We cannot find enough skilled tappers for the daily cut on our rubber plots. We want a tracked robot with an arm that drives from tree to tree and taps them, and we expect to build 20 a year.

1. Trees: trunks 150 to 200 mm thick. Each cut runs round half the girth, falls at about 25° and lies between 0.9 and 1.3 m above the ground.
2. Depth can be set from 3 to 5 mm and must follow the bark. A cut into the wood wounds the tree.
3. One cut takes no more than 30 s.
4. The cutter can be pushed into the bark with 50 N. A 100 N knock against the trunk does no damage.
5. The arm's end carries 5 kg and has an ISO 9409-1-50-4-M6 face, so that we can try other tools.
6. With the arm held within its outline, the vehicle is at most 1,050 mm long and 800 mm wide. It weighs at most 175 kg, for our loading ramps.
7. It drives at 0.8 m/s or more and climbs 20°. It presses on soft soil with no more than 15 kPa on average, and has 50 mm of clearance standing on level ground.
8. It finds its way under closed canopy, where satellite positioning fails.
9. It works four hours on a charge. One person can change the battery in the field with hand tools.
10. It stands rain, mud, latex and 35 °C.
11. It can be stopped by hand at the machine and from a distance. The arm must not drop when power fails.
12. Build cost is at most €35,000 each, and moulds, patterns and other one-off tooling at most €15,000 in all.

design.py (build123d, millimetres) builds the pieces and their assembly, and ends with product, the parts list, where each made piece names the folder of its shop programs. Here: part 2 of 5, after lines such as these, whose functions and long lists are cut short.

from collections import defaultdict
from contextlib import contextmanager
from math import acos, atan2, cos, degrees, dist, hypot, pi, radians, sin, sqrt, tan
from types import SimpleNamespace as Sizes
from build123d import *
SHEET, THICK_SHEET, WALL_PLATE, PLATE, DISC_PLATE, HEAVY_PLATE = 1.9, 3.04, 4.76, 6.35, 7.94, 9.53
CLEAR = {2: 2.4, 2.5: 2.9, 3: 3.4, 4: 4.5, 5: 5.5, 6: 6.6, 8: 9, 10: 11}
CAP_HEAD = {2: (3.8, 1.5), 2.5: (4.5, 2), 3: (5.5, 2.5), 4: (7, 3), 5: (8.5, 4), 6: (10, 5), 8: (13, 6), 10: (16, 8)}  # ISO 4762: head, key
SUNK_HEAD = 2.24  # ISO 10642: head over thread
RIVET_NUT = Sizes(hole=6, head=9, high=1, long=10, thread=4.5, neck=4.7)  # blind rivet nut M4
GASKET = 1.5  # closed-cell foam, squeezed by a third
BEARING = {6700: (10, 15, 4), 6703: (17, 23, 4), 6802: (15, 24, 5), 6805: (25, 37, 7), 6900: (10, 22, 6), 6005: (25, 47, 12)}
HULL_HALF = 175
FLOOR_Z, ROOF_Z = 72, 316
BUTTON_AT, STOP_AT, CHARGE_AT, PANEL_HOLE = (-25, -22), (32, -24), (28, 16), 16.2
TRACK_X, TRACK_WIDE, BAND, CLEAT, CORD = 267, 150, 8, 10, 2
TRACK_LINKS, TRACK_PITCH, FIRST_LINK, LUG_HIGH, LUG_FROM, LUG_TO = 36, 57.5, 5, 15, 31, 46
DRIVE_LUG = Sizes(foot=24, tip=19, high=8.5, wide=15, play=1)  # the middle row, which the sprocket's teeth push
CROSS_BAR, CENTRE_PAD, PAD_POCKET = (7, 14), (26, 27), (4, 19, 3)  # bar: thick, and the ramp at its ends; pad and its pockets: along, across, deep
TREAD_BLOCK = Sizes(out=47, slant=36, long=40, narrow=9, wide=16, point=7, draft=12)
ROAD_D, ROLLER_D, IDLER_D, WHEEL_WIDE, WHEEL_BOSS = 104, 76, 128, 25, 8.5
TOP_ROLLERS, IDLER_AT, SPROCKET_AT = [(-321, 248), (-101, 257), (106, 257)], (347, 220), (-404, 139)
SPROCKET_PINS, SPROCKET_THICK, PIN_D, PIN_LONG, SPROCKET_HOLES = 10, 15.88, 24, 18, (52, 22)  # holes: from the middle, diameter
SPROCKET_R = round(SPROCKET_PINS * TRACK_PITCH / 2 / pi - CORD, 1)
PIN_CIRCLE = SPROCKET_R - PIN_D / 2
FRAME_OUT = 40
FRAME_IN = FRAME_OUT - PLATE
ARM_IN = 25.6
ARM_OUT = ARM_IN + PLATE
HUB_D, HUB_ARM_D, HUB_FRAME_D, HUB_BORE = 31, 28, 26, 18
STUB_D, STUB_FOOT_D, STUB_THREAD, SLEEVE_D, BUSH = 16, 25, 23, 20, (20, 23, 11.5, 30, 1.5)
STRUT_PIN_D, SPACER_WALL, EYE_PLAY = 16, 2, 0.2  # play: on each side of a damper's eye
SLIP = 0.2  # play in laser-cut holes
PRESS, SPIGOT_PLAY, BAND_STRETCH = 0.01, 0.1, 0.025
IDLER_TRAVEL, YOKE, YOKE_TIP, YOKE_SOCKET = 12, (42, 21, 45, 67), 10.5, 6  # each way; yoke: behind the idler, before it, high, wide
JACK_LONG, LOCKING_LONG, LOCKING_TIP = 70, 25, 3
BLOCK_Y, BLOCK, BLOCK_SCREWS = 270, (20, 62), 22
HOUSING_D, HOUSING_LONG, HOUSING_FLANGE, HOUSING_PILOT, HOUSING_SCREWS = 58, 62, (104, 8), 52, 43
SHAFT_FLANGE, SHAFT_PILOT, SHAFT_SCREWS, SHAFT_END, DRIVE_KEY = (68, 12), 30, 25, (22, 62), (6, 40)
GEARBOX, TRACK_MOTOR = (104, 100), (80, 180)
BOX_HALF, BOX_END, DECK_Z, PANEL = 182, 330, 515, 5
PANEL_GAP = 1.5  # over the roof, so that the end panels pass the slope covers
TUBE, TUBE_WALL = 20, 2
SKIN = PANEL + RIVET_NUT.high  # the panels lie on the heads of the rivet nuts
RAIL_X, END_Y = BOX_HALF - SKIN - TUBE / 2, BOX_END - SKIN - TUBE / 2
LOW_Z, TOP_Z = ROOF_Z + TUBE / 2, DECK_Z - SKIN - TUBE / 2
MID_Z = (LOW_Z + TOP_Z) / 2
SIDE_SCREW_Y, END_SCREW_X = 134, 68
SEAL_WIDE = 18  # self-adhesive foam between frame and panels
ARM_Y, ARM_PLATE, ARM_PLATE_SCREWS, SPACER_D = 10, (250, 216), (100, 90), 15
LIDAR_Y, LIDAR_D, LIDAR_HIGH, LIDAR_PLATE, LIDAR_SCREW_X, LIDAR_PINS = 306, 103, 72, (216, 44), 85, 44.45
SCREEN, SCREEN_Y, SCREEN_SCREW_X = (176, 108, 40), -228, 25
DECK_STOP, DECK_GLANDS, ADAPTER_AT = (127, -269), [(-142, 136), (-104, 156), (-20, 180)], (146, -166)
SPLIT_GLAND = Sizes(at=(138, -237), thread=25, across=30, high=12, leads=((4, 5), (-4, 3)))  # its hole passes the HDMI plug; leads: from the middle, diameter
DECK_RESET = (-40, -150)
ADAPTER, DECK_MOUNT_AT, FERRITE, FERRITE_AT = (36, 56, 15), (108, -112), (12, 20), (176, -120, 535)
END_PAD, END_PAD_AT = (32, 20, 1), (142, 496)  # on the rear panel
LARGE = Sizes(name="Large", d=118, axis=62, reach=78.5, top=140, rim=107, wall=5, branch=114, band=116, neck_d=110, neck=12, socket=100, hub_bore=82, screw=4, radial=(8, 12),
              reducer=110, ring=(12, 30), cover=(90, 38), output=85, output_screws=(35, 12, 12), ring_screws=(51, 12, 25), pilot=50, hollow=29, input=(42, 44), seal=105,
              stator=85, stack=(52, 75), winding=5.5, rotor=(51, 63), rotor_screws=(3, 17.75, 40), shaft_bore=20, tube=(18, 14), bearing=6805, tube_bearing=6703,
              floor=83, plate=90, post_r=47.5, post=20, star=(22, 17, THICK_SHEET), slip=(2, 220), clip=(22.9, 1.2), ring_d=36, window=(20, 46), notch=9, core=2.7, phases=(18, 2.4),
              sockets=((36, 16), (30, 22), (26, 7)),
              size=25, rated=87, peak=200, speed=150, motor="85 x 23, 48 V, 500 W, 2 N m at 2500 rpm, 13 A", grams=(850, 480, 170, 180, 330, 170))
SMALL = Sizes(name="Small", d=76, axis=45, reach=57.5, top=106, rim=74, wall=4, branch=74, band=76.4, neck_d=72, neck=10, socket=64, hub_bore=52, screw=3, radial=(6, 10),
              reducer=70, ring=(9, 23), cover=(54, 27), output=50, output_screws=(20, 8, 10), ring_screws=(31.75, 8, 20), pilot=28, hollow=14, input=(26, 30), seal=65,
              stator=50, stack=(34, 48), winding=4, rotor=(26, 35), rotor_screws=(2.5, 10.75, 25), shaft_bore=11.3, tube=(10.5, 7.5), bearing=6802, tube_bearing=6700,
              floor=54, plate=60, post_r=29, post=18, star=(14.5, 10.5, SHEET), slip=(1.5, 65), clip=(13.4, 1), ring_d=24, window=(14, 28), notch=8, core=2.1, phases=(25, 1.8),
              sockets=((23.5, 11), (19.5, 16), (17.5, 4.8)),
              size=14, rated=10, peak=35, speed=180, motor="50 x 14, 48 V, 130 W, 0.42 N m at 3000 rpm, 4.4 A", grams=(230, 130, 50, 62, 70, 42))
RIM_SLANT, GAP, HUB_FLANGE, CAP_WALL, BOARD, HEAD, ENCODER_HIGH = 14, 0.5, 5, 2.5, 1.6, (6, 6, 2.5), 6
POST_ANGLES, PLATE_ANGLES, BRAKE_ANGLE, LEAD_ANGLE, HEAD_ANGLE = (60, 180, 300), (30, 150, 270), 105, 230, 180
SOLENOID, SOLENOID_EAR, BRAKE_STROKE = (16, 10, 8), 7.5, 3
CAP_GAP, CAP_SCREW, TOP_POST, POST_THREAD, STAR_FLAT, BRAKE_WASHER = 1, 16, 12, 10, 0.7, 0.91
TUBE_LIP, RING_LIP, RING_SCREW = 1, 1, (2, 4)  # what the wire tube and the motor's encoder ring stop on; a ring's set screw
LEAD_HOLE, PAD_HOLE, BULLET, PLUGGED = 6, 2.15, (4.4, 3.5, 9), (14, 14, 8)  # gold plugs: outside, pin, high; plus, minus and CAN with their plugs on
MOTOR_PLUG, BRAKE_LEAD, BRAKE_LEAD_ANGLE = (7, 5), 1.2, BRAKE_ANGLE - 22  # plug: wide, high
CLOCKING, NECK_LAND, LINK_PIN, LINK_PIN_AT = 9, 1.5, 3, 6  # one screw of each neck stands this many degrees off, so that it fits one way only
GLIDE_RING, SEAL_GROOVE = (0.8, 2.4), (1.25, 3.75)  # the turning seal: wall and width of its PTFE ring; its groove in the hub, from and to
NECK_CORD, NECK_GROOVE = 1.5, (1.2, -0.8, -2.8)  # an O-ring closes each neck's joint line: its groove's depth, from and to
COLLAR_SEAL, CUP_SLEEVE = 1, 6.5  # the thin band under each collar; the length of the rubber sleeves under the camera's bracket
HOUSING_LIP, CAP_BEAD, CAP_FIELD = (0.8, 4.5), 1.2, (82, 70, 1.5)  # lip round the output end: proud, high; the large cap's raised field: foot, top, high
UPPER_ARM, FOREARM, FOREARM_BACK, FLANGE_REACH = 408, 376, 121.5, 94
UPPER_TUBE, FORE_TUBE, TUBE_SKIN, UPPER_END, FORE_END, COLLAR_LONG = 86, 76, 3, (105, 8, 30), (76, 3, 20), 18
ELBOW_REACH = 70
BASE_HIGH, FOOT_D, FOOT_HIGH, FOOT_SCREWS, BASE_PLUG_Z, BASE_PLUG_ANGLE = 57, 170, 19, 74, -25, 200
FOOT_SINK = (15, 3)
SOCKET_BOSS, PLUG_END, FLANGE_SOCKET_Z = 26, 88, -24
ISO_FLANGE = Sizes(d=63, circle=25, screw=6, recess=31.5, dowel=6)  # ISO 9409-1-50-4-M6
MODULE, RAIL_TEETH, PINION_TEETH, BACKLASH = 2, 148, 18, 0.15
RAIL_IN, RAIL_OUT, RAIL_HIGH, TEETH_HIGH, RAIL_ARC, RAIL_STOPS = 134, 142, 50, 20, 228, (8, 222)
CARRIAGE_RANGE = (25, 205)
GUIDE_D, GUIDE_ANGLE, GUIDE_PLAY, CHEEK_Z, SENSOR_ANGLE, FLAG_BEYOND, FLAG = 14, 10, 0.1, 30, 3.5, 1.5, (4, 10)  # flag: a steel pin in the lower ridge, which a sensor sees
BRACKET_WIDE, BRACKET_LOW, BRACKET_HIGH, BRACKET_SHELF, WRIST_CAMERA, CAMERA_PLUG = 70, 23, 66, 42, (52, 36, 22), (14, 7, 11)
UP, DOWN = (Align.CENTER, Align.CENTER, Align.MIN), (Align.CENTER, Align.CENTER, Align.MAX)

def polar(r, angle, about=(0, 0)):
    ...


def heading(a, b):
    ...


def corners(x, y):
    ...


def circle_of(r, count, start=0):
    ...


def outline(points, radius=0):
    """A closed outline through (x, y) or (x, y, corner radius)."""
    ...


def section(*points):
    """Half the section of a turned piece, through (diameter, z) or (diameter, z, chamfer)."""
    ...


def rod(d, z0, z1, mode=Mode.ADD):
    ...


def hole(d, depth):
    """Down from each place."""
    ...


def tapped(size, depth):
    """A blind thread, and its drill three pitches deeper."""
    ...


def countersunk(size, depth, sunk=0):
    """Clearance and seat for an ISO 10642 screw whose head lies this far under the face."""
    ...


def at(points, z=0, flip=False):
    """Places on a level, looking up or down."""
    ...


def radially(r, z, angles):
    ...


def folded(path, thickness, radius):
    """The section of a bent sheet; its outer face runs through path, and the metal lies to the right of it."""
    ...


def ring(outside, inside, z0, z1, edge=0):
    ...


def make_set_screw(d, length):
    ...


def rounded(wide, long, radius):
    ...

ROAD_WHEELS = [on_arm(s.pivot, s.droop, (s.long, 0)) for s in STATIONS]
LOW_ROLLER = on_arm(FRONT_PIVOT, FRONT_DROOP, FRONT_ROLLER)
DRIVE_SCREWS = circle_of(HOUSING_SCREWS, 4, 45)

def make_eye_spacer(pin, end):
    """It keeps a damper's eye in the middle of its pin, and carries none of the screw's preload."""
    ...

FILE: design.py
def make_front_pivot():
    with BuildPart() as pivot:
        revolve(section((0, GAP - FRAME_OUT), (STUB_D, GAP - FRAME_OUT, 0.5), (STUB_D, FRAME_OUT - GAP, 0.5), (0, FRAME_OUT - GAP)))
        with Locations(Pos(0, 0, FRAME_OUT - GAP), Pos(0, 0, GAP - FRAME_OUT) * Rot(180, 0, 0)):
            tapped(10, STUB_THREAD)
    return pivot.part


def make_sleeve():
    """One piece between the side plates: it takes the screw's 15 kN on 75 mm2; swing arm and damper turn on it."""
    return ring(SLEEVE_D - 0.04, STUB_D + 0.1, 0, 2 * FRAME_IN, 0.3)


def make_pin_sleeve():
    return make_eye_spacer(STRUT_PIN_D, ARM_IN)


def make_anchor_spacer():
    return make_eye_spacer(SLEEVE_D, FRAME_IN)


def make_pivot_spacer():
    """Between a damper's eye and the bush of the next swing arm."""
    return make_eye_spacer(SLEEVE_D, ARM_OUT + BUSH[4] - BUSH[2] - EYE_PLAY)


def make_pivot_bush():
    bore, outside, long, flange, thick = BUSH
    with BuildPart() as bush:
        revolve(section((bore, thick), (flange, thick), (flange, 0), (outside, 0), (outside, thick - long, 0.4), (bore, thick - long)))
    return bush.part


def make_tension_block():
    with BuildPart() as block:
        Box(*BLOCK, 2 * FRAME_IN)
        ends = [(0, -BLOCK_SCREWS), (0, BLOCK_SCREWS)]
        with Locations(*at(ends, FRAME_IN), *at(ends, -FRAME_IN, True)):
            tapped(6, 13)
        with Locations(*radially(BLOCK[0] / 2, 0, [0])):
            hole(10, BLOCK[0])
        with Locations((0, 0, FRAME_IN)):  # for the screw that locks the jack screw
            tapped(6, FRAME_IN - 6.5)
    return block.part


def make_locking_screw():
    """Its brass tip spares the jack screw's thread."""
    with BuildPart() as screw:
        add(make_set_screw(6, LOCKING_LONG - LOCKING_TIP))
        rod(4, LOCKING_TIP - LOCKING_LONG, -LOCKING_LONG)
    return screw.part


def make_idler_yoke():
    """It slides between the side plates and holds the idler's hub square; the jack screw's tip stands in its back."""
    back, front, high, wide = YOKE
    with BuildPart() as yoke:
        with Locations(((front - back) / 2, 0)):
            Box(back + front, high, wide)
        Hole((HUB_D + 0.1) / 2)
        with Locations(*radially(back, 0, [180])):
            hole(YOKE_TIP, YOKE_SOCKET)
    return yoke.part


def make_sprocket():
    """Its teeth push the track's middle row of lugs; each tooth bears two pins."""
    lug, root = DRIVE_LUG, SPROCKET_R - DRIVE_LUG.high - DRIVE_LUG.play
    gap = outline([(root, -lug.tip / 2 - lug.play, 2), (root + 2 * lug.high, lug.tip / 2 - lug.foot - lug.play), (root + 2 * lug.high, lug.foot - lug.tip / 2 + lug.play), (root, lug.tip / 2 + lug.play, 2)])
    with BuildPart() as disc:
        with BuildSketch() as blank:
            Circle(SPROCKET_R)
            with PolarLocations(0, SPROCKET_PINS, 180 / SPROCKET_PINS):
                add(gap, mode=Mode.SUBTRACT)
            fillet(blank.vertices().filter_by(lambda v: hypot(v.X, v.Y) > SPROCKET_R - 0.01), 2)
            Circle((SHAFT_PILOT + SLIP) / 2, mode=Mode.SUBTRACT)
            with PolarLocations(SHAFT_SCREWS, 6):
                Circle(CLEAR[8] / 2, mode=Mode.SUBTRACT)
            with PolarLocations(PIN_CIRCLE, SPROCKET_PINS):
                Circle(CLEAR[6] / 2, mode=Mode.SUBTRACT)
            with PolarLocations(SPROCKET_HOLES[0], 8):
                Circle(SPROCKET_HOLES[1] / 2, mode=Mode.SUBTRACT)
        extrude(amount=SPROCKET_THICK / 2, both=True)
    return disc.part


def make_sprocket_pin(threaded):
    """The pins carry the band on both sides of the teeth, and keep it centred between its guide lugs."""
    with BuildPart() as pin:
        revolve(section((0, 0), (PIN_D, 0, 0.5), (PIN_D, PIN_LONG, 1.5), (0, PIN_LONG)))
        with Locations(Rot(180, 0, 0)):
            hole(6 if threaded else CLEAR[6], PIN_LONG)
    return pin.part


SEAL_LONG = 7
OUTER_BEARING = HOUSING_LONG - SEAL_LONG - 1 - BEARING[6005][2]  # heights from the hull's outer face
INNER_BEARING = -2
SHAFT_FACE = TRACK_X - HULL_HALF - SPROCKET_THICK / 2
KEY_AT = -WALL_PLATE - 6 - SHAFT_END[1] / 2


def make_bearing_housing():
    seat, wide = BEARING[6005][1] - PRESS, BEARING[6005][2]
    with BuildPart() as housing:
        revolve(section((seat, -4, 0.5), (HOUSING_PILOT, -4, 0.5), (HOUSING_PILOT, 0), (HOUSING_FLANGE[0], 0, 0.5), (*HOUSING_FLANGE, 0.5), (HOUSING_D, HOUSING_FLANGE[1]),
                        (HOUSING_D, HOUSING_LONG, 1), (seat, HOUSING_LONG, 0.8), (seat, OUTER_BEARING), (42, OUTER_BEARING), (42, INNER_BEARING + wide), (seat, INNER_BEARING + wide)))
        with Locations(*at(DRIVE_SCREWS, HOUSING_FLANGE[1])):
            hole(CLEAR[8], HOUSING_FLANGE[1])
    return housing.part


def make_drive_shaft():
    end, shoulder, back = -WALL_PLATE - 6 - SHAFT_END[1], OUTER_BEARING + BEARING[6005][2], SHAFT_FACE - SHAFT_FLANGE[1]
    seat = BEARING[6005][0] + PRESS
    with BuildPart() as shaft:
        revolve(section((0, end), (SHAFT_END[0] - 0.02, end, 1), (SHAFT_END[0] - 0.02, -7), (seat, -7, 0.8), (seat, INNER_BEARING - 1.3), (23.9, INNER_BEARING - 1.3), (23.9, INNER_BEARING),
                        (seat, INNER_BEARING), (seat, shoulder), (30, shoulder, 0.8), (30, back), (SHAFT_FLANGE[0], back, 0.5), (SHAFT_FLANGE[0], SHAFT_FACE, 0.5), (SHAFT_PILOT, SHAFT_FACE),
                        (SHAFT_PILOT, SHAFT_FACE + 10, 1), (0, SHAFT_FACE + 10)))
        with Locations(*at(circle_of(SHAFT_SCREWS, 6), SHAFT_FACE)):
            hole(8, SHAFT_FLANGE[1])
        with BuildSketch(Plane.YZ.offset(SHAFT_END[0] / 2 - 3.5)):  # DIN 6885 keyway
            with Locations((0, KEY_AT)):
                SlotOverall(DRIVE_KEY[1], DRIVE_KEY[0], rotation=90)
        extrude(amount=4, mode=Mode.SUBTRACT)
    return shaft.part


def make_drive_key():
    with BuildPart() as key:
        with BuildSketch(Plane.YZ):
            SlotOverall(DRIVE_KEY[1], DRIVE_KEY[0], rotation=90)
        extrude(amount=DRIVE_KEY[0])
    return key.part


def make_circlip(groove, thick):
    with BuildPart() as clip:
        rod(1.25 * groove + 0.6, 0, thick)
        rod(groove, 0, thick, Mode.SUBTRACT)
        with Locations((0.6 * groove, 0, 0)):
            Box(8, 3, 3, mode=Mode.SUBTRACT)
    return clip.part


def make_shaft_seal():
    with BuildPart() as seal:
        revolve(section((30, 1), (34, 1), (34, 4), (43, 4), (43, 0), (47, 0, 0.5), (47, SEAL_LONG), (32, SEAL_LONG), (30, 3)))
    return seal.part


def make_track_gearmotor():
    (side, deep), (d, long) = GEARBOX, TRACK_MOTOR
    with BuildPart() as case:
        extrude(rounded(side, side, 14), amount=deep / 2, both=True)
        with Locations(Rot(0, 90, 0)):
            rod(d + 8, side / 2, side / 2 + 30)
            rod(d, side / 2, side / 2 + long - 45)
            rod(d - 6, side / 2, side / 2 + long)  # brake and encoder
        with Locations((side / 2 + 100, d / 2, 0)):
            Box(40, 24, 36)
        rod(40.2, -deep, deep, Mode.SUBTRACT)
        rod(50.2, -10.1, 10.1, Mode.SUBTRACT)
        with Locations(*at(DRIVE_SCREWS, deep / 2), *at(DRIVE_SCREWS, -deep / 2, True)):
            hole(8, 16)
    return case.part


def make_track_gearmotor_output():
    half = GEARBOX[1] / 2 - 3
    with BuildPart() as quill:
        revolve(section((SHAFT_END[0], -half, 0.5), (40, -half), (40, -10), (50, -10), (50, 10), (40, 10), (40, half), (SHAFT_END[0], half, 0.5)))
        with Locations((SHAFT_END[0] / 2, 0, 0)):
            Box(5.6, DRIVE_KEY[0] + 0.02, 2 * half, mode=Mode.SUBTRACT)
    return quill.part


# The track's inner face runs round these wheels, anticlockwise seen from the right.
WRAP = [(ROAD_WHEELS[0], ROAD_D / 2), (ROAD_WHEELS[3], ROAD_D / 2), (LOW_ROLLER, ROLLER_D / 2), (IDLER_AT, IDLER_D / 2),
        *[(p, ROLLER_D / 2) for p in TOP_ROLLERS[::-1]], (SPROCKET_AT, SPROCKET_R)]
SPANS = [heading(a, b) - degrees(acos((r - q) / dist(a, b))) for (a, r), (b, q) in zip(WRAP, WRAP[1:] + WRAP[:1])]  # outward, on the straight after each wheel


def track_loop(out):
    edges = []
    for k, (centre, r) in enumerate(WRAP):
        come, go, (after, q) = SPANS[k - 1], SPANS[k], WRAP[(k + 1) % len(WRAP)]
        edges.append(Edge.make_three_point_arc(*[polar(r + out, a, centre) for a in (come, come + (go - come) % 360 / 2, go)]))
        edges.append(Edge.make_line(polar(r + out, go, centre), polar(q + out, go, after)))
    return edges


def track_links(shift=0):
    """For each cross bar, or so many pitches after it, its place on the cords: x along the track, y inward, z across."""
    edges, places = track_loop(CORD), []
    pitch = sum(e.length for e in edges) / TRACK_LINKS
    run = (FIRST_LINK + shift * pitch) % pitch
    for edge in edges:
        while run < edge.length and len(places) < TRACK_LINKS:
            places.append(Location(Plane(edge @ (run / edge.length), x_dir=edge % (run / edge.length), z_dir=(0, 0, 1))))
            run += pitch
        run -= edge.length
    return places


def make_track():
    face, half, (thick, ramp), b, d = CORD - BAND, TRACK_WIDE / 2, CROSS_BAR, TREAD_BLOCK, DRIVE_LUG
    with BuildPart() as bar:
        extrude(Plane.YZ * outline([(face + 3, -half), (face - 2, -half), (face - CLEAT, ramp - half), (face - CLEAT, half - ramp), (face - 2, half), (face + 3, half)]), amount=thick / 2, both=True)
        with Locations((0, face + 4, 0)):
            Box(CENTRE_PAD[0], CLEAT + 4, CENTRE_PAD[1], align=(Align.CENTER, Align.MAX, Align.CENTER))
        with Locations(*[(side * (thick + PAD_POCKET[0] + 2) / 2, face - CLEAT, 0) for side in (-1, 1)]):
            Box(PAD_POCKET[0], 2 * PAD_POCKET[2], PAD_POCKET[1], mode=Mode.SUBTRACT)
    with BuildPart() as block:  # its narrow end leads, toward the middle of the track
        plan = [(-b.long / 2, -b.narrow / 2), (b.long / 2 - b.point, -b.wide / 2), (b.long / 2, 0), (b.long / 2 - b.point, b.wide / 2), (-b.long / 2, b.narrow / 2)]
        extrude(Plane.XZ.offset(-face - 4) * outline(plan), amount=CLEAT + 3, taper=b.draft)
    with BuildPart() as guide:
        extrude(outline([(-15, CORD - 3), (15, CORD - 3), (15, CORD + 4), (7, CORD + LUG_HIGH), (-7, CORD + LUG_HIGH), (-15, CORD + 4)]), amount=(LUG_TO - LUG_FROM) / 2, both=True)
    with BuildPart() as lug:
        extrude(outline([(-d.foot / 2, CORD - 3), (d.foot / 2, CORD - 3), (d.foot / 2, CORD), (d.tip / 2, CORD + d.high), (-d.tip / 2, CORD + d.high), (-d.foot / 2, CORD)]), amount=d.wide / 2, both=True)
    between = [lug.part, *[Pos(0, 0, side * (LUG_FROM + LUG_TO) / 2) * guide.part for side in (-1, 1)], *[Pos(0, 0, side * b.out) * Rot(0, -side * b.slant, 0) * block.part for side in (-1, 1)]]
    with BuildPart() as track:
        extrude(Face(Wire(track_loop(BAND)), [Wire(track_loop(0))]), amount=half, both=True)
        add([p * bar.part for p in track_links()] + [p * part for p in track_links(0.5) for part in between])
        split(bisect_by=Plane.XZ, keep=Keep.BOTTOM)  # the ground flattens the tread under the end wheels
    return track.part


# ================================================================ equipment box
def tube_nuts(sideways=(), upright=()):
    """Where the rivet nuts sit in a tube along x: in its +y wall, and in its top."""
    return [Pos(x, TUBE / 2, 0) * Rot(-90, 0, 0) for x in sideways] + at([(x, 0) for x in upright], TUBE / 2)


def make_tube(long, *nuts):
    with BuildPart() as tube:
        with BuildSketch(Plane.YZ):
            RectangleRounded(TUBE, TUBE, 3)
            RectangleRounded(TUBE - 2 * TUBE_WALL, TUBE - 2 * TUBE_WALL, 3 - TUBE_WALL, mode=Mode.SUBTRACT)
        extrude(amount=long / 2, both=True)
        if nuts:
            with Locations(*tube_nuts(*nuts)):
                hole(RIVET_NUT.hole, TUBE / 2)
    return tube.part


def make_bearer():
    """Solid, so that the arm's screws crush nothing."""
    with BuildPart() as bar:
        Box(2 * RAIL_X - TUBE, TUBE, TUBE)
        with Locations(*at([(-ARM_PLATE_SCREWS[0], 0), (ARM_PLATE_SCREWS[0], 0)], TUBE / 2)):
            hole(6, TUBE)
    return bar.part


TUBES = {
    "Long tube": (2 * END_Y + TUBE, (-SIDE_SCREW_Y, SIDE_SCREW_Y)),
    "Post tube": (TOP_Z - LOW_Z - TUBE, (0,)),
    "Cross tube": (2 * RAIL_X - TUBE,),
    "End tube": (2 * RAIL_X - TUBE, (-END_SCREW_X, END_SCREW_X), (-LIDAR_SCREW_X, 0, LIDAR_SCREW_X)),
}
PANEL_HIGH = DECK_Z - PANEL - ROOF_Z
SIDE_HOLES = [*[(y, z) for y in (-SIDE_SCREW_Y, SIDE_SCREW_Y) for z in (TOP_Z, LOW_Z)], (-END_Y, MID_Z), (END_Y, MID_Z)]
END_HOLES = [(-END_SCREW_X, TOP_Z), (END_SCREW_X, TOP_Z)]
PLATE_HOLES = [(x, ARM_Y + y) for x, y in corners(*ARM_PLATE_SCREWS)]
LIDAR_HOLES = [(-LIDAR_SCREW_X, END_Y), (LIDAR_SCREW_X, END_Y)]
SCREEN_HOLES = [(-SCREEN_SCREW_X, SCREEN_Y), (SCREEN_SCREW_X, SCREEN_Y)]
FOOT_HOLES, FOOT_DOWELS = circle_of(FOOT_SCREWS, 4, 45), circle_of(FOOT_SCREWS, 2, 90)


def make_panel(half, holes):
    with BuildPart() as panel:
        with BuildSketch():
            with Locations((0, ROOF_Z + (PANEL_HIGH + PANEL_GAP) / 2)):
                Rectangle(2 * half, PANEL_HIGH - PANEL_GAP)
            with Locations(*holes):
                Circle(2.5, mode=Mode.SUBTRACT)
        extrude(amount=PANEL)
    return panel.part


def make_deck():
    with BuildPart() as deck:
        with BuildSketch():
            RectangleRounded(2 * BOX_HALF, 2 * BOX_END, 1)
            with Locations(*LIDAR_HOLES, *SCREEN_HOLES, (0, -END_Y)):
                Circle(2.5, mode=Mode.SUBTRACT)
            with Locations(*PLATE_HOLES):  # the arm stands on spacers, not on the acrylic
                Circle(8, mode=Mode.SUBTRACT)
            with Locations(DECK_STOP, DECK_RESET, *DECK_GLANDS):
                Circle(PANEL_HOLE / 2, mode=Mode.SUBTRACT)
            with Locations(SPLIT_GLAND.at):
                Circle((SPLIT_GLAND.thread + SLIP) / 2, mode=Mode.SUBTRACT)
        extrude(amount=PANEL)
    return deck.part


def make_panel_gasket(half, low, high, nuts, bearers=()):
    """A frame on the tubes whose middles lie at -half, half, low and high; it closes round rivet nuts and spacers."""
    with BuildPart() as gasket:
        with BuildSketch():
            with Locations((0, (low + high) / 2)):
                RectangleRounded(2 * half + SEAL_WIDE, high - low + SEAL_WIDE, 2)
                RectangleRounded(2 * half - SEAL_WIDE, high - low - SEAL_WIDE, 2, mode=Mode.SUBTRACT)
            for y in {y for x, y in bearers}:
                with Locations((0, y)):
                    Rectangle(2 * half, TUBE)
            for places, d in ((nuts, RIVET_NUT.head), (bearers, SPACER_D)):
                for place in places:
                    with Locations(place):
                        Circle((d + GAP) / 2, mode=Mode.SUBTRACT)
        extrude(amount=GASKET)
    return gasket.part


def make_side_gasket():
    return make_panel_gasket(END_Y, LOW_Z, TOP_Z, SIDE_HOLES)


def make_end_gasket():
    return make_panel_gasket(RAIL_X, LOW_Z, TOP_Z, END_HOLES)

def make_deck_gasket():
    return make_panel_gasket(RAIL_X, -END_Y, END_Y, [(x, y) for x in TUBES["End tube"][2] for y in (-END_Y, END_Y)], PLATE_HOLES)


def make_end_pad():
    with BuildPart() as pad:
        extrude(rounded(*END_PAD[:2], 1), amount=END_PAD[2])
    return pad.part


def make_deck_spacer():
    return ring(SPACER_D, CLEAR[6], 0, SKIN, 0.3)


def make_arm_plate():
    with BuildPart() as plate:
        with BuildSketch():
            RectangleRounded(*ARM_PLATE, 8)
            with Locations(*corners(*ARM_PLATE_SCREWS)):
                Circle(CLEAR[6] / 2, mode=Mode.SUBTRACT)
            with Locations(*FOOT_HOLES):
                Circle(4, mode=Mode.SUBTRACT)
            with Locations(*FOOT_DOWELS):
                Circle(3, mode=Mode.SUBTRACT)
        extrude(amount=HEAVY_PLATE)
    return plate.part


def make_lidar_plate():
    with BuildPart() as plate:
        with BuildSketch():
            with Locations((0, BOX_END - LIDAR_Y - LIDAR_PLATE[1] / 2)):
                RectangleRounded(*LIDAR_PLATE, 4)
            Circle(LIDAR_D / 2)
            with Locations(*[(x, y - LIDAR_Y) for x, y in LIDAR_HOLES]):
                Circle(CLEAR[4] / 2, mode=Mode.SUBTRACT)
            with Locations((-LIDAR_PINS, 0), (LIDAR_PINS, 0)):
                Circle(2, mode=Mode.SUBTRACT)
        extrude(amount=PLATE)
        with Locations(Rot(180, 0, 0)):
            countersunk(6, PLATE, 0.4)  # for the lidar's 1/4-20 screw
    return plate.part


def make_lidar_base():
    with BuildPart() as base:
        revolve(section((0, 0), (LIDAR_D, 0, 1), (LIDAR_D, 21, 0.5), (0, 21)))
        with Locations(Rot(0, 0, -90) * Pos(LIDAR_D / 2 - 4, 0, 10) * Rot(0, 90, 0)):
            Cylinder(6, 18, align=UP)
        with Locations(Rot(180, 0, 0)):
            hole(6.35, 9)
            with Locations((-LIDAR_PINS, 0), (LIDAR_PINS, 0)):
                hole(4.02, 6)
    return base.part


def make_lidar_window():
    return ring(LIDAR_D - 2, 0, 21, 59)


def make_lidar_top():
    with BuildPart() as top:
        revolve(section((0, 59), (LIDAR_D, 59, 0.5), (LIDAR_D, LIDAR_HIGH - 1, 1.5), (0, LIDAR_HIGH)))
    return top.part


def make_screen():
    wide, long, high = SCREEN
    with BuildPart() as screen:
        extrude(rounded(90, 60, 6), amount=12)
        extrude(Pos(0, 0, 12) * rounded(wide - 44, long - 34, 4), amount=15, taper=-30)
        extrude(Pos(0, 0, 27) * rounded(wide, long, 3), amount=high - 27)
        extrude(Pos(0, 0, high) * rounded(wide - 20, long - 20, 1), amount=-2, mode=Mode.SUBTRACT)
        with Locations(*at([(-SCREEN_SCREW_X, 0), (SCREEN_SCREW_X, 0)], 0, True)):
            hole(4, 8)
    return screen.part


def make_screen_glass():
    with BuildPart() as glass:
        extrude(Pos(0, 0, SCREEN[2] - 2) * rounded(SCREEN[0] - 20, SCREEN[1] - 20, 1), amount=1)
    return glass.part


def make_screen_plug():
    with BuildPart() as plug:
        extrude(Pos(SCREEN[0] / 2 + 2, 0, 15) * rounded(30, 32, 3), amount=12)
        add(make_screen(), mode=Mode.SUBTRACT)
    return plug.part


def make_video_adapter():
    with BuildPart() as adapter:
        extrude(rounded(*ADAPTER[:2], 5), amount=ADAPTER[2])
        fillet(adapter.edges().group_by(Axis.Z)[-1], 3)
    return adapter.part


# ================================================================ arm joints: z runs from the output face to the cap, the branch points along x
def branch_of(j):
    """The mouth of a housing's branch, looking out."""
    return Pos(j.reach, 0, j.axis) * Rot(0, 90, 0)


def rim_of(j):
    return Plane(Pos(0, 0, j.rim) * Rot(0, -RIM_SLANT, 0))


def radial_screws(j, r=None):
    """Round a neck whose mouth is at z = 0."""
    count = j.radial[0]
    return radially(r or j.neck_d / 2 - 0.2, -SUNK_HEAD * j.screw / 2 - 0.2 - NECK_LAND, [360 * (k + 0.5) / count + CLOCKING * (k == 0) for k in range(count)])


def machine_neck(j, mouth=Location()):
    """The socket that takes a hub or a tube end, with its countersunk screws."""
    with Locations(mouth):
        add(Solid.revolve(section((0, -j.neck), (j.socket, -j.neck), (j.socket, -0.4), (j.socket + 0.8, 0), (0, 0)), 360, Axis.Z), mode=Mode.SUBTRACT)
        with Locations(*radial_screws(j, j.neck_d / 2)):
            countersunk(j.screw, j.wall + 1, 0.2)


def spigot_outline(j):
    """(diameter, z) from the end of a spigot to its shoulder, with the groove of the neck's O-ring."""
    d, (deep, near, far) = j.socket - SPIGOT_PLAY, NECK_GROOVE
    root = j.socket - 2 * deep
    return [(j.hub_bore, GAP - j.neck, 0.5), (d, GAP - j.neck, 0.5), (d, far), (root, far), (root, near), (d, near), (d, 0)]


def spigot_threads(j):
    with Locations(*radial_screws(j, j.socket / 2)):
        hole(j.screw, (j.socket - j.hub_bore) / 2 + 1)


def housing_bore(j):
    """(diameter, z) of the steps inside a housing, from the output end."""
    return [(j.reducer + 0.2, j.ring[1]), (j.cover[0], j.cover[1] + 1), (j.stator + 0.05, j.stack[1]), (j.stator - 3, j.floor), (j.d - 2 * j.wall, j.top)]


def housing_skin(j, z0, z1, x1):
    lip, high = HOUSING_LIP
    with BuildPart() as skin:
        revolve(section((0, z0), (j.d + 2 * lip, z0), (j.d + 2 * lip, high - lip), (j.d, high), (j.d, z1), (0, z1)))
        with Locations(Pos(0, 0, j.axis) * Rot(0, 90, 0)):
            Cylinder(j.branch / 2, x1, align=UP, rotation=(0, 0, 45))
    return skin.part


def branch_room(j):
    """What the core leaves of the branch: a saddle round the barrel, and the window for the harness."""
    wide, inner = j.window
    with BuildPart() as room:
        with Locations(branch_of(j)):
            rod(j.socket - 4, -0.72 * j.reach, 0)
        rod(j.d - 1, 0, j.top, Mode.SUBTRACT)
        extrude(Plane.YZ.offset(inner) * Pos(0, j.axis + 0.17 * j.socket) * rounded(wide, 0.56 * j.socket, wide / 2 - 1), amount=j.d / 2 + 2 - inner)
    return room.part


def make_housing(j):
    steps = housing_bore(j)
    with BuildPart() as housing:
        add(housing_skin(j, GAP, j.top, j.reach - j.neck))
        with Locations(branch_of(j)):
            rod(j.neck_d, -j.neck, 0)
        split(bisect_by=rim_of(j), keep=Keep.BOTTOM)
        add(branch_room(j), mode=Mode.SUBTRACT)
        for (d, end), start in zip(steps, [0] + [z for d, z in steps]):
            rod(d, start, end, Mode.SUBTRACT)
        revolve(section((0, GAP), (steps[0][0] + 1.2, GAP), (steps[0][0], GAP + 0.6), (0, GAP + 0.6)), mode=Mode.SUBTRACT)
        machine_neck(j, branch_of(j))
        with Locations(*at(ring_holes(j), j.ring[1], True)):
            tapped(j.screw, 2 * j.screw + 1)
        with Locations(*at(plate_holes(j), j.floor)):
            tapped(j.screw, 2 * j.screw + 2)
    return housing.part


def ring_holes(j):
    return circle_of(j.ring_screws[0], j.ring_screws[1], 180 / j.ring_screws[1])


def output_holes(j):
    return circle_of(*j.output_screws[:2])


def rotor_holes(j):
    return circle_of(j.rotor_screws[1], 4, 45)


def plate_holes(j):
    return [polar(j.post_r, a) for a in PLATE_ANGLES]


def post_holes(j):
    return [polar(j.post_r, a) for a in POST_ANGLES]


def solenoid_of(j):
    return Rot(0, 0, BRAKE_ANGLE) * Pos(j.star[0] + 1.5, 0, j.plate)


def solenoid_holes(j):
    return [tuple((solenoid_of(j) * Pos(SOLENOID[0] / 2, y)).position)[:2] for y in (-SOLENOID_EAR, SOLENOID_EAR)]


def levels(j):
    """Heights of what is stacked over the bearing plate."""
    board = j.plate + j.post
    star = j.plate + SOLENOID[2] / 2 - j.star[2] / 2
    spring = star + j.star[2] + BRAKE_WASHER
    ring_top = board - HEAD[2] - GAP
    plate = board + BOARD + TOP_POST
    return Sizes(washer=star - BRAKE_WASHER, star=star, star_top=star + j.star[2], spring=spring, clip=spring + j.slip[0], lower_ring=ring_top - ENCODER_HIGH, shaft_top=ring_top - RING_LIP,
                 board=board, plug=board + BOARD + BULLET[2], upper_ring=board + BOARD + HEAD[2] + GAP, plate=plate, cap=plate + WALL_PLATE)


def make_output_hub(j):
    rim, (low, high), seat = j.reducer - 0.4, SEAL_GROOVE, BEARING[j.tube_bearing][0]
    with BuildPart() as hub:
        revolve(section((seat, TUBE_LIP), (j.tube[1], TUBE_LIP), (j.tube[1], 0, 0.5), (j.hub_bore, 0), *spigot_outline(j), (rim, 0), (rim, low), (j.seal, low), (j.seal, high),
                        (rim, high), (rim, HUB_FLANGE, 0.3), (j.pilot - 0.03, HUB_FLANGE), (j.pilot - 0.03, HUB_FLANGE + 2, 0.4), (seat, HUB_FLANGE + 2, 0.3)))
        with Locations(*at(output_holes(j), HUB_FLANGE)):
            hole(CLEAR[j.screw], HUB_FLANGE)
        spigot_threads(j)
    return hub.part


def make_glide_ring(j):
    """The O-ring under it, squeezed by a tenth, stands still with the hub; only the greased PTFE runs in the housing, and drags 0.7 N m (small: 0.3)."""
    bore, (wall, wide), middle = housing_bore(j)[0][0], GLIDE_RING, sum(SEAL_GROOVE) / 2
    return ring(bore, bore - 2 * wall, middle - wide / 2, middle + wide / 2)


def make_wire_tube(j):
    """Pressed into the hub; at its top a shoulder sets the encoder's gap, and a ball bearing holds it beside the ring."""
    (outside, bore), end, z = j.tube, BEARING[j.tube_bearing][0], levels(j)
    with BuildPart() as tube:
        revolve(section((bore, TUBE_LIP), (end + 3 * PRESS, TUBE_LIP, 0.3), (end + 3 * PRESS, HUB_FLANGE + 3), (outside, HUB_FLANGE + 3), (outside, z.upper_ring), (end - PRESS, z.upper_ring),
                        (end - PRESS, z.cap, 0.3), (bore, z.cap)))
    return tube.part


def make_harness_bush(j):
    """In the hub's mouth, where the harness twists."""
    seat, bore = j.tube[1] + 2 * PRESS, j.tube[1] - 0.6
    with BuildPart() as bush:
        revolve(section((bore, -1.2, 0.6), (seat + 4, -1.2), (seat + 4, 0), (seat, 0), (seat, 5, 0.2), (bore, 5)))
    return bush.part


def reducer_race(j, play):
    low, high, d = j.ring[0] + 3, j.ring[1] - 6, j.output + 2 * play
    return [(d, HUB_FLANGE), (d, low - play), (d + 4, low - play), (d + 4, high - 2 + play), (d, high - 2 + play), (d, high + play)]


def input_outside(j, play):
    d = j.hollow + 5 + 2 * play
    return [(d, HUB_FLANGE + 3 - play), (d, j.ring[1] - 3 - play), (j.input[0] + 4 + 2 * play, j.ring[1] - 3 - play), (j.input[0] + 4 + 2 * play, j.ring[1] + play),
            (j.input[0] + 2 * play, j.ring[1] + play), (j.input[0] + 2 * play, j.input[1])]


def make_reducer_housing(j):
    # the reducer is three solids, without its flexspline, teeth, rollers and seals
    with BuildPart() as case:
        revolve(section((0, j.ring[0]), (j.reducer, j.ring[0], 0.4), (j.reducer, j.ring[1], 0.5), (j.cover[0] - 0.02, j.ring[1]), (j.cover[0] - 0.02, j.cover[1], 0.6), (0, j.cover[1])))
        revolve(section((0, HUB_FLANGE), *reducer_race(j, 0.05), (0, j.ring[1] - 5.95)), mode=Mode.SUBTRACT)
        revolve(section((0, HUB_FLANGE + 2.95), *input_outside(j, 0.05), (0, j.input[1])), mode=Mode.SUBTRACT)
        with Locations(*at(ring_holes(j), j.ring[1])):
            hole(CLEAR[j.screw], j.ring[1])
    return case.part


def make_reducer_output(j):
    bore = j.hollow + 5.1
    with BuildPart() as output:
        revolve(section((j.pilot, HUB_FLANGE, 0.3), *reducer_race(j, 0), (bore, j.ring[1] - 6), (bore, HUB_FLANGE + 2.3), (j.pilot, HUB_FLANGE + 2.3)))
        with Locations(*at(output_holes(j), HUB_FLANGE, True)):
            hole(j.screw, 2 * j.screw + 1)
    return output.part


def make_reducer_input(j):
    with BuildPart() as shaft:
        revolve(section((j.hollow, HUB_FLANGE + 3), *input_outside(j, 0)[:-1], (*j.input, 0.3), (j.hollow, j.input[1])))
        with Locations(*at(rotor_holes(j), j.input[1])):
            hole(j.rotor_screws[0], 3 * j.rotor_screws[0] + 0.5)
    return shaft.part


def make_stator(j):
    return ring(j.stator, j.stator - 8, *j.stack)


def make_windings(j):
    (low, high), bore, yoke, head = j.stack, j.rotor[1], j.stator - 8, j.stator - 5
    with BuildPart() as coils:
        revolve(section((bore, low - j.winding, 1), (head, low - j.winding, 1), (head, low), (yoke, low), (yoke, high), (head, high), (head, high + j.winding, 1), (bore, high + j.winding, 1)))
    return coils.part


def make_rotor(j):
    return ring(j.rotor[1] - 1.2, j.rotor[0], *j.stack, 0.3)


def star_flats(j):
    """Across the two flats by which the rotor shaft drives the brake's washers."""
    return BEARING[j.bearing][0] - 1 - 2 * STAR_FLAT


def make_rotor_shaft(j):
    journal, outside, wide = BEARING[j.bearing]
    skirt, seat, face, z = j.input[1] - 2, j.rotor[0] - 0.04, j.stack[1] + 1, levels(j)
    shoulder = min(journal + 3.5, 2 * j.rotor_screws[1] - CAP_HEAD[j.rotor_screws[0]][0] - 0.4)
    with BuildPart() as shaft:
        revolve(section((j.input[0] + 0.02, skirt, 0.3), (j.rotor[0] + 4, skirt, 0.3), (j.rotor[0] + 4, j.stack[0], 0.3), (seat, j.stack[0]), (seat, face, 0.3), (shoulder, face), (shoulder, j.plate - wide),
                        (journal + PRESS, j.plate - wide), (journal + PRESS, z.washer, 0.1), (journal - 1, z.washer), (journal - 1, z.clip - 0.1), (j.clip[0], z.clip - 0.1),
                        (j.clip[0], z.clip + j.clip[1]), (journal - 1, z.clip + j.clip[1]), (journal - 1, z.shaft_top, 0.3), (j.shaft_bore, z.shaft_top), (j.shaft_bore, j.input[1]),
                        (j.input[0] + 0.02, j.input[1])))
        with Locations(*at(rotor_holes(j), face)):
            hole(CLEAR[j.rotor_screws[0]], face - j.input[1])
        with Locations((0, 0, z.washer)), PolarLocations(star_flats(j) / 2 + 1, 2):
            Box(2, journal, j.post, align=UP, mode=Mode.SUBTRACT)
    return shaft.part


def harness_x(j):
    """Where the harness goes down past the board and the plate, into the branch."""
    return j.window[1] + j.notch / 2 - 1


def make_bearing_plate(j):
    seat, wide = BEARING[j.bearing][1] - PRESS, BEARING[j.bearing][2]
    rim, low = j.d - 2 * j.wall - 1, j.floor - 1.5
    with BuildPart() as plate:
        revolve(section((seat - 3, low), (j.stator - 3.03, low, 0.3), (j.stator - 3.03, j.floor), (rim, j.floor, 0.3), (rim, j.plate, 0.3), (seat, j.plate, 0.3), (seat, j.plate - wide), (seat - 3, j.plate - wide)))
        with Locations(*at(plate_holes(j), j.plate)):
            hole(CLEAR[j.screw], j.plate - low)
        with Locations(*at(post_holes(j), j.plate)):
            hole(j.screw, j.plate - low)
        with Locations(*at(solenoid_holes(j), j.plate)):
            hole(2, j.plate - low)
        with Locations(*at(motor_pads(j), j.plate)):  # motor leads
            hole(LEAD_HOLE, j.plate - low)
        with BuildSketch(Plane.XY.offset(low)):
            with Locations((harness_x(j) + 10, 0)):
                SlotCenterToCenter(20, j.notch)
        extrude(amount=j.plate - low, mode=Mode.SUBTRACT)
    return plate.part


def make_lead_bush(j):
    """One for each of the motor's leads; its plug passes."""
    seat, bore, long = LEAD_HOLE + 2 * PRESS, BULLET[0] + 0.2, j.plate - j.floor + 1.5
    with BuildPart() as bush:
        revolve(section((bore, -long), (seat, -long, 0.3), (seat, 0), (LEAD_HOLE + 1.4, 0), (LEAD_HOLE + 1.4, 1), (bore, 1, 0.3)))
    return bush.part


def make_brake_star(j):
    """It is loose on the shaft, between two sprung washers: they hold the arm, and slip at 1.6 N m (small: 0.28) if the pin falls in at speed."""
    tip, root, thick = j.star
    with BuildPart() as star:
        with BuildSketch():
            Circle(root)
            with PolarLocations((tip + root) / 2 - 1, 6, BRAKE_ANGLE + 30):
                RectangleRounded(tip - root + 2, 4, 1)
            Circle((BEARING[j.bearing][0] - 1 + SLIP) / 2, mode=Mode.SUBTRACT)
        extrude(amount=thick)
    return star.part


def make_brake_washer(j):
    with BuildSketch() as bore:
        Circle((BEARING[j.bearing][0] - 1 + SLIP) / 2)
        Rectangle(star_flats(j) + SLIP, j.d, mode=Mode.INTERSECT)
    with BuildPart() as washer:
        with BuildSketch():
            Circle(j.star[1])
            add(bore.face(), mode=Mode.SUBTRACT)
        extrude(amount=BRAKE_WASHER)
    return washer.part


def make_brake_spring(j):
    return ring(2 * j.star[1] - 2, BEARING[j.bearing][0] - GAP, 0, j.slip[0])  # the room that its waves take


def make_solenoid():
    long, wide, high = SOLENOID
    with BuildPart() as body:
        with Locations((long / 2, 0)):
            Box(long, wide, high, align=UP)
            Box(6, 2 * SOLENOID_EAR + 5, 1.5, align=UP)
        with Locations(*at([(long / 2, -SOLENOID_EAR), (long / 2, SOLENOID_EAR)], 1.5)):
            hole(CLEAR[2], 1.5)
        with Locations(Pos(0, 0, high / 2) * Rot(0, 90, 0)):
            rod(3.06, 0, 6, Mode.SUBTRACT)
            rod(5.06, 6, 9 + BRAKE_STROKE, Mode.SUBTRACT)
    return body.part


def make_brake_pin():
    """Drawn back, as it stands under power; without, the solenoid's spring puts it between the star's teeth."""
    with BuildPart() as pin:
        revolve(section((0, -0.5), (3, -0.5, 0.4), (3, 6 + BRAKE_STROKE), (5, 6 + BRAKE_STROKE), (5, 9 + BRAKE_STROKE), (0, 9 + BRAKE_STROKE)))
    return pin.part


def make_encoder_ring(j, bore, lip=0):
    """A set screw holds it, so that it comes off whole."""
    with BuildPart() as disc:
        rod(j.ring_d, 0, ENCODER_HIGH)
        rod(bore + 0.02, 0, ENCODER_HIGH - lip, Mode.SUBTRACT)
        if lip:
            Hole(j.shaft_bore / 2 + 0.2)
        with Locations(*radially(j.ring_d / 2, (ENCODER_HIGH - lip) / 2, [90])):
            hole(RING_SCREW[0], j.ring_d / 2)
    return disc.part


def make_motor_encoder(j):
    return make_encoder_ring(j, BEARING[j.bearing][0] - 1, RING_LIP)


def make_output_encoder(j):
    return make_encoder_ring(j, BEARING[j.tube_bearing][0])


def make_bullet(male):
    """Soldered into a drive board. Plus is a socket and minus a pin, so that they can't be crossed; one by one their plugs pass the wire tubes."""
    outside, pin, high = BULLET
    with BuildPart() as bullet:
        rod(PAD_HOLE - 0.15, 0, -BOARD)
        rod(outside, 0, 3 if male else high)
        rod(pin, 3, high, Mode.ADD if male else Mode.SUBTRACT)
    return bullet.part


def make_lead_pin():
    outside, pin, high = BULLET
    with BuildPart() as plug:
        revolve(section((0, 3.5 - high), (pin + 2 * PRESS, 3.5 - high, 0.5), (pin + 2 * PRESS, 0), (outside, 0), (outside, MOTOR_PLUG[1]), (0, MOTOR_PLUG[1])))
    return plug.part


def make_motor_plug(j):
    """It holds the pins of the motor's three leads; they stand on an arc, so it fits one way only."""
    wide, high = MOTOR_PLUG
    with BuildPart() as plug:
        with BuildSketch():
            SlotArc(Edge.make_three_point_arc(*motor_pads(j)), wide)
            with Locations(*motor_pads(j)):
                Circle((BULLET[0] + 0.1) / 2, mode=Mode.SUBTRACT)
        extrude(amount=high, dir=(0, 0, 1))
    return plug.part


def make_read_head():
    with BuildPart() as head:
        Box(*HEAD, align=UP)
    return head.part


def board_size(j):
    """Outside, bore, and the notch's width."""
    return j.d - 2 * j.wall - 2, j.tube[0] + 2, j.notch


def motor_pads(j):
    return [polar(j.stator / 2 - 6, LEAD_ANGLE + k * j.phases[0]) for k in (-1, 0, 1)]


def lead_notches(j):
    """(radius, angle, lead) of the open notches in a drive board's edge, by which the motor's three leads and the brake's come up."""
    leads = [*[(LEAD_ANGLE + (k + 0.5) * j.phases[0], j.phases[1]) for k in (-1, 0, 1)], (BRAKE_LEAD_ANGLE, BRAKE_LEAD)]
    return [((board_size(j)[0] - d) / 2, angle, d) for angle, d in leads]


def board_sockets(j, by_tube):
    """Where plus, minus and CAN of the harness from the wire tube, or from the branch, plug into a drive board."""
    return [(x, -y if by_tube else y) for x, y in j.sockets]


def make_drive_board(j):
    outside, bore, notch = board_size(j)
    with BuildPart() as board:
        with BuildSketch():
            Circle(outside / 2)
            Circle(bore / 2, mode=Mode.SUBTRACT)
            with Locations(*post_holes(j)):
                Circle((j.screw + 0.3) / 2, mode=Mode.SUBTRACT)
            with Locations(*motor_pads(j), *board_sockets(j, True)[:2], *board_sockets(j, False)[:2]):
                Circle(PAD_HOLE / 2, mode=Mode.SUBTRACT)
            with Locations((harness_x(j) + 10, 0)):
                SlotCenterToCenter(20, notch, mode=Mode.SUBTRACT)
            for r, angle, d in lead_notches(j):
                SlotCenterPoint(polar(r + d, angle), polar(r, angle), d + 0.8, mode=Mode.SUBTRACT)
        extrude(amount=BOARD)
    return board.part


def make_cable_plate(j):
    """A spider on the three posts: it holds the wire tube's bearing, the cap stands on it, and the harness is tied to its arms."""
    seat, wide = BEARING[j.tube_bearing][1] - PRESS, 2 * j.screw + 2
    with BuildPart() as plate:
        with BuildSketch():
            Circle(seat / 2 + 4)
            for end in post_holes(j):
                SlotCenterPoint((end[0] / 2, end[1] / 2), end, wide)
            with Locations(*post_holes(j)):
                Circle(wide / 2 + 1)
                Circle(CLEAR[j.screw] / 2, mode=Mode.SUBTRACT)
            Circle(seat / 2, mode=Mode.SUBTRACT)
        extrude(amount=WALL_PLATE)
    return plate.part


def cap_seat(j):
    return levels(j).cap + 4


def make_cap(j):
    d, low, rim = j.d + 0.6, j.rim - j.d / 4, rim_of(j)
    with BuildPart() as bead:
        rod(d + 2 * CAP_BEAD, low, j.top)
        split(bisect_by=rim.offset(j.wall - 0.5), keep=Keep.BOTTOM)
        fillet(bead.edges().filter_by(GeomType.ELLIPSE), 1.5 * CAP_BEAD)
    with BuildPart() as cap:
        rod(d, low, j.top)
        fillet(cap.edges().group_by(Axis.Z)[-1], j.wall)
        add(bead.part)
        if j is LARGE:
            revolve(section((0, j.top), (CAP_FIELD[0], j.top), (CAP_FIELD[1], j.top + CAP_FIELD[2]), (0, j.top + CAP_FIELD[2])))
        revolve(section((0, low), (d - 2 * CAP_WALL, low), (d - 2 * CAP_WALL, j.top - CAP_WALL, 2), (0, j.top - CAP_WALL)), mode=Mode.SUBTRACT)
        split(bisect_by=rim.offset(CAP_GAP), keep=Keep.TOP)
        with Locations(*post_holes(j)):
            rod(2 * j.screw + 4, levels(j).cap, j.top - CAP_WALL)
            rod(CLEAR[j.screw], levels(j).cap, j.top, Mode.SUBTRACT)
            rod(2 * j.screw + 1, cap_seat(j), j.top, Mode.SUBTRACT)
    return cap.part


def rim_oval(r):
    """Where the slanted rim cuts a cylinder, as four arcs."""
    a, b = r / cos(radians(RIM_SLANT)), r
    end_r = (a * a + b * b - (a - b) * hypot(a, b)) / (2 * a)
    x, y = polar(end_r, degrees(atan2(a, b)), (a - end_r, 0))
    points = [(x, -y), (a, 0), (x, y), (0, b), (-x, y), (-a, 0), (-x, -y), (0, -b), (x, -y)]
    return Face(Wire([Edge.make_three_point_arc(*points[k:k + 3]) for k in range(0, 8, 2)]))


def make_cap_gasket(j):
    with BuildPart() as gasket:
        extrude(rim_oval(j.d / 2 + 1), amount=GASKET)
        extrude(rim_oval(j.d / 2 - j.wall + GAP), amount=GASKET, mode=Mode.SUBTRACT)
    return gasket.part


def band_bore(j):
    return round(j.neck_d * (1 - BAND_STRETCH))


def make_band(j):
    return ring(j.band, band_bore(j), -j.neck + 0.1, -0.1)


COLLAR_BAND = (LARGE.neck_d + 2 * COLLAR_SEAL, LARGE.neck_d - 1)  # outside, and its bore before it is stretched on


def make_collar_band():
    return ring(*COLLAR_BAND, -LARGE.neck + 0.1, -0.1)


def make_screw_seal(j, high):
    return ring(2 * j.screw, j.screw, 0, high)


# ================================================================ arm links
TOOL_CABLE, UPPER_TIE, FORE_TIE, WRIST_TIE, TIE_MOUNT_AT = 9, 128, 158, 270, (-6, 22)


def collar_screws():
    return radially(LARGE.band / 2 - 2.2, UPPER_END[1] / 2, (0, 90, 180, 270))


def link_pin(j, z):
    """On a link's tube: a dowel at each end sets the joints parallel while the bond cures."""
    return radially((UPPER_TUBE if j is LARGE else FORE_TUBE) / 2, z, [180 if j is LARGE else 270])[0]


def make_tube_end(j):
    (flange, thick, long), tube = (UPPER_END, UPPER_TUBE) if j is LARGE else (FORE_END, FORE_TUBE)
    sleeve = tube - 2 * TUBE_SKIN - 0.15
    with BuildPart() as end:
        revolve(section(*spigot_outline(j), (flange, 0, 0.3), (flange, thick, 0.3), (sleeve, thick), (sleeve, thick + long, 0.8),
                        (sleeve - 6, thick + long), (sleeve - 6, thick / 2), (j.hub_bore, thick / 2)))
        spigot_threads(j)
        with Locations(link_pin(j, thick + LINK_PIN_AT)):
            hole(LINK_PIN - PRESS, 3 * TUBE_SKIN)
        if j is LARGE:
            with Locations(*radially(flange / 2, thick / 2, (0, 90, 180, 270))):
                tapped(3, 8)
    return end.part


UPPER_LONG = UPPER_ARM - 2 * LARGE.reach - 2 * UPPER_END[1]
FORE_LONG = FOREARM - ELBOW_REACH - SMALL.reach - 2 * FORE_END[1]
ELBOW_AXIS = FOREARM_BACK - LARGE.axis
ELBOW_BRANCH = Pos(ELBOW_REACH, 0, -ELBOW_AXIS) * Rot(0, 90, 0)


def make_link_tube(j, d, long):
    with BuildPart() as tube:
        add(ring(d, d - 2 * TUBE_SKIN, 0, long))
        with Locations(link_pin(j, LINK_PIN_AT), link_pin(j, long - LINK_PIN_AT)):
            hole(LINK_PIN + 0.02, 2 * TUBE_SKIN)
    return tube.part


def make_collar_half():
    j, (flange, thick, long) = LARGE, UPPER_END
    with BuildPart() as half:
        with BuildSketch(Plane.XZ):
            with BuildLine():
                Polyline((j.band / 2, -2), (j.band / 2, 0.3 - j.neck), (COLLAR_BAND[0] / 2, 0.3 - j.neck), (COLLAR_BAND[0] / 2, 0.3), (flange / 2, 0.3), (flange / 2, thick + 0.3),
                         (UPPER_TUBE / 2 + 0.3, thick + 0.3), (UPPER_TUBE / 2 + 0.3, COLLAR_LONG), (UPPER_TUBE / 2 + 3, COLLAR_LONG))
                ThreePointArc((UPPER_TUBE / 2 + 3, COLLAR_LONG), (flange / 2 + 2, thick + 1), (j.band / 2, -2))
            make_face()
        revolve(revolution_arc=179.6)
        with Locations(Rot(0, 0, 44.8)), Locations(*collar_screws()[:2]):
            countersunk(3, 5)
            Cylinder(3.6, 4, align=UP, mode=Mode.SUBTRACT)
    return half.part


def elbow_skin(z0, x1):
    """Ball, barrel and branch, blended."""
    r, centre = LARGE.d / 2, -ELBOW_AXIS
    with BuildPart() as skin:
        with BuildSketch(Plane.YZ):
            with BuildLine():
                Polyline((0, centre - r), (0, z0), (r, z0), (r, centre))
                RadiusArc((r, centre), (0, centre - r), r)
            make_face()
        revolve()
        with Locations(Pos(0, 0, centre) * Rot(0, 90, 0)):
            Cylinder(FORE_TUBE / 2, LARGE.d, align=UP, rotation=(0, 0, 90))
        crease = skin.edges().filter_by(lambda e: e.geom_type != GeomType.LINE and 10 < (e @ 0.5).X < r + 1 and abs(hypot((e @ 0.5).Y, (e @ 0.5).Z - centre) - FORE_TUBE / 2) < 0.01)
        fillet(crease, 2.5)
        split(bisect_by=Plane.YZ.offset(x1), keep=Keep.BOTTOM)
    return skin.part


def elbow_room(z0, x1):
    r, centre = LARGE.d / 2 - LARGE.wall, -ELBOW_AXIS
    with BuildPart() as room:
        with BuildSketch(Plane.XZ):
            with BuildLine():
                Polyline((0, centre - r), (0, z0), (LARGE.socket / 2 - 2, z0), (LARGE.socket / 2 - 2, -LARGE.neck - 3), (r, -LARGE.neck - 12), (r, centre))
                RadiusArc((r, centre), (0, centre - r), r)
            make_face()
        revolve()
        with Locations(Pos(0, 0, centre) * Rot(0, 90, 0)):
            Cylinder(SMALL.socket / 2 - 2, x1, align=UP)
    return room.part


def make_elbow():
    skin, room = elbow_skin(-LARGE.neck, ELBOW_REACH - SMALL.neck), elbow_room(0, ELBOW_REACH)
    with BuildPart() as elbow:
        add(skin)
        rod(LARGE.neck_d, -LARGE.neck, 0)
        with Locations(ELBOW_BRANCH):
            rod(SMALL.neck_d, -SMALL.neck, 0)
        add(room, mode=Mode.SUBTRACT)
        machine_neck(LARGE)
        machine_neck(SMALL, ELBOW_BRANCH)
    return elbow.part


BASE_PLUG = radially(LARGE.branch / 2 - 1.5, BASE_PLUG_Z, [BASE_PLUG_ANGLE])[0]


def make_arm_base():
    j, top = LARGE, FOOT_HIGH - BASE_HIGH
    with BuildPart() as base:
        revolve(section((j.socket - 4, -BASE_HIGH, 0.5), (FOOT_D, -BASE_HIGH, 0.5), (FOOT_D, top, 1), (j.branch, top), (j.branch, -j.neck, 0.3), (j.neck_d, -j.neck), (j.neck_d, 0), (j.socket - 4, 0)))
        machine_neck(j)
        with Locations(*at(FOOT_HOLES, top)):
            hole(CLEAR[8], FOOT_HIGH)
            hole(*FOOT_SINK)
        with Locations(*at(FOOT_DOWELS, -BASE_HIGH, True)):
            hole(6.02, 10)
        with Locations(BASE_PLUG):
            hole(16, 10)
            Cylinder(11, 3, align=UP, mode=Mode.SUBTRACT)
    return base.part


def make_base_socket():
    with BuildPart() as socket:
        revolve(section((0, -9), (16, -9), (16, 0), (21, 0), (21, 2), (25, 4), (25, SOCKET_BOSS, 1), (0, SOCKET_BOSS)))
    return socket.part


def make_base_plug():
    with BuildPart() as plug:
        extrude(Pos(0, 0, SOCKET_BOSS) * outline(circle_of(12.5, 6, 30)), amount=14)
        revolve(section((0, SOCKET_BOSS + 14), (19, SOCKET_BOSS + 14), (19, PLUG_END - 22), (24, PLUG_END - 22, 1), (24, PLUG_END - 10, 1), (16, PLUG_END - 10), (16, PLUG_END), (0, PLUG_END)))
    return plug.part


FLANGE_FACE = SMALL.axis - FLANGE_REACH
FLANGE_FLOOR, FLANGE_CONVERTER = FLANGE_FACE + 14, (26, 26, 14)
FLANGE_HOLES = circle_of(ISO_FLANGE.circle, 4, 45)
FLANGE_SOCKET = radially(SMALL.branch / 2, FLANGE_SOCKET_Z, [180])[0]


def make_tool_flange():
    j, f, floor = SMALL, ISO_FLANGE, FLANGE_FLOOR
    with BuildPart() as flange:
        revolve(section((12, FLANGE_FACE + 6), (f.recess, FLANGE_FACE + 6), (f.recess, FLANGE_FACE, 0.5), (f.d, FLANGE_FACE, 0.5), (f.d, FLANGE_FACE + 6), (j.branch, FLANGE_FACE + 12),
                        (j.branch, -j.neck, 0.3), (j.neck_d, -j.neck), (j.neck_d, 0), (j.socket - 2, 0), (j.socket - 2, floor), (12, floor)))
        machine_neck(j)
        with Locations(*at(FLANGE_HOLES, floor)):
            hole(f.screw, 14)
        with Locations(*at([(-f.circle, 0)], floor)):
            hole(f.dowel, 14)
        with Locations(FLANGE_SOCKET):
            hole(8, 7)
    return flange.part


def make_flange_socket():
    with BuildPart() as socket:
        revolve(section((0, -6), (8, -6), (8, 0), (10, 0), (10, 12, 1), (0, 12)))
    return socket.part


def make_flange_converter():
    with BuildPart() as converter:
        extrude(rounded(*FLANGE_CONVERTER[:2], 2), amount=FLANGE_CONVERTER[2])
    return converter.part


def make_cable_tie(d):
    """Round a link tube and the tool cable that lies along it."""
    def loop(grow):
        return outline_of_two(d / 2 + grow, (d / 2 + TOOL_CABLE / 2 + 0.5, 0), TOOL_CABLE / 2 + 0.5 + grow)
    with BuildPart() as tie:
        extrude(loop(1), amount=1.8, both=True)
        extrude(loop(0), amount=1.8, both=True, mode=Mode.SUBTRACT)
    return tie.part


def outline_of_two(r, centre, q):
    """The outline round a circle at the origin and a smaller one on x."""
    a = degrees(acos((r - q) / centre[0]))
    return Face(Wire([Edge.make_three_point_arc(polar(r, a), (-r, 0), polar(r, -a)), Edge.make_line(polar(r, -a), polar(q, -a, centre)),
                      Edge.make_three_point_arc(polar(q, -a, centre), polar(q, 0, centre), polar(q, a, centre)), Edge.make_line(polar(q, a, centre), polar(r, a))]))


BRACKET_PATH = [(-BRACKET_SHELF, BRACKET_HIGH), (SHEET, BRACKET_HIGH), (SHEET, -BRACKET_LOW)]  # (out of the cap, up)
BRACKET_PLANE = Plane((0, 0, 0), x_dir=(0, 0, 1), z_dir=(0, -1, 0))
CAMERA_AT = Pos(-BRACKET_HIGH, 0, -BRACKET_SHELF / 2 + 1) * Rot(0, -90, 0) * Rot(0, 0, 90)
CAMERA_HOLES = [(-16, 0), (16, 0)]


def make_camera_bracket():
    with BuildPart() as bracket:
        extrude(BRACKET_PLANE * folded(BRACKET_PATH, SHEET, 2), amount=BRACKET_WIDE / 2, both=True)
        with Locations(*at(post_holes(SMALL), SHEET)):
            hole(CLEAR[3], SHEET)
        with Locations(CAMERA_AT), Locations(*CAMERA_HOLES):
            hole(CLEAR[3], SHEET)
    return bracket.part


def make_tie_mount():
    with BuildPart() as mount:
        extrude(rounded(19, 19, 1.5), amount=1.5)
        Box(10, 10, 4.5, align=UP)
        with Locations((0, 0, 2.5)):
            Box(4, 12, 1.6, mode=Mode.SUBTRACT)
    return mount.part


def make_wrist_camera():
    wide, deep, high = WRIST_CAMERA
    with BuildPart() as camera:
        Box(wide, deep, high, align=UP)
        fillet(camera.edges().filter_by(Axis.Y), 5)
        with Locations(*at(CAMERA_HOLES, 0, True)):
            hole(3, 6)
        with Locations(*[Pos(x, deep / 2, high / 2) * Rot(-90, 0, 0) for x in (-14, 14)]):  # lenses
            hole(10, 1)
    return camera.part


def make_camera_plug():
    long, deep, high = CAMERA_PLUG
    with BuildPart() as plug:
        extrude(Plane.YZ.offset(WRIST_CAMERA[0] / 2) * Pos(0, WRIST_CAMERA[2] / 2) * rounded(deep, high, 2.5), amount=long)
        chamfer(plug.edges().group_by(Axis.X)[-1], 0.8)
    return plug.part


# ================================================================ ring tool
def sector(r0, r1, a0, a1):
    arc = lambda r: Edge.make_three_point_arc(*[polar(r, a) for a in (a0, (a0 + a1) / 2, a1)])
    return Face(Wire([arc(r1), Edge.make_line(polar(r1, a1), polar(r0, a1)), arc(r0), Edge.make_line(polar(r0, a0), polar(r1, a0))]))

RAIL_MID, RAIL_TIP = (RAIL_IN + RAIL_OUT) / 2, MODULE * (RAIL_TEETH + 2) - 0.2  # the blank is turned a little under the tip circle
FLAGS = [polar(RAIL_MID, end + way * (SENSOR_ANGLE + FLAG_BEYOND)) for end, way in zip(CARRIAGE_RANGE, (-1, 1))]
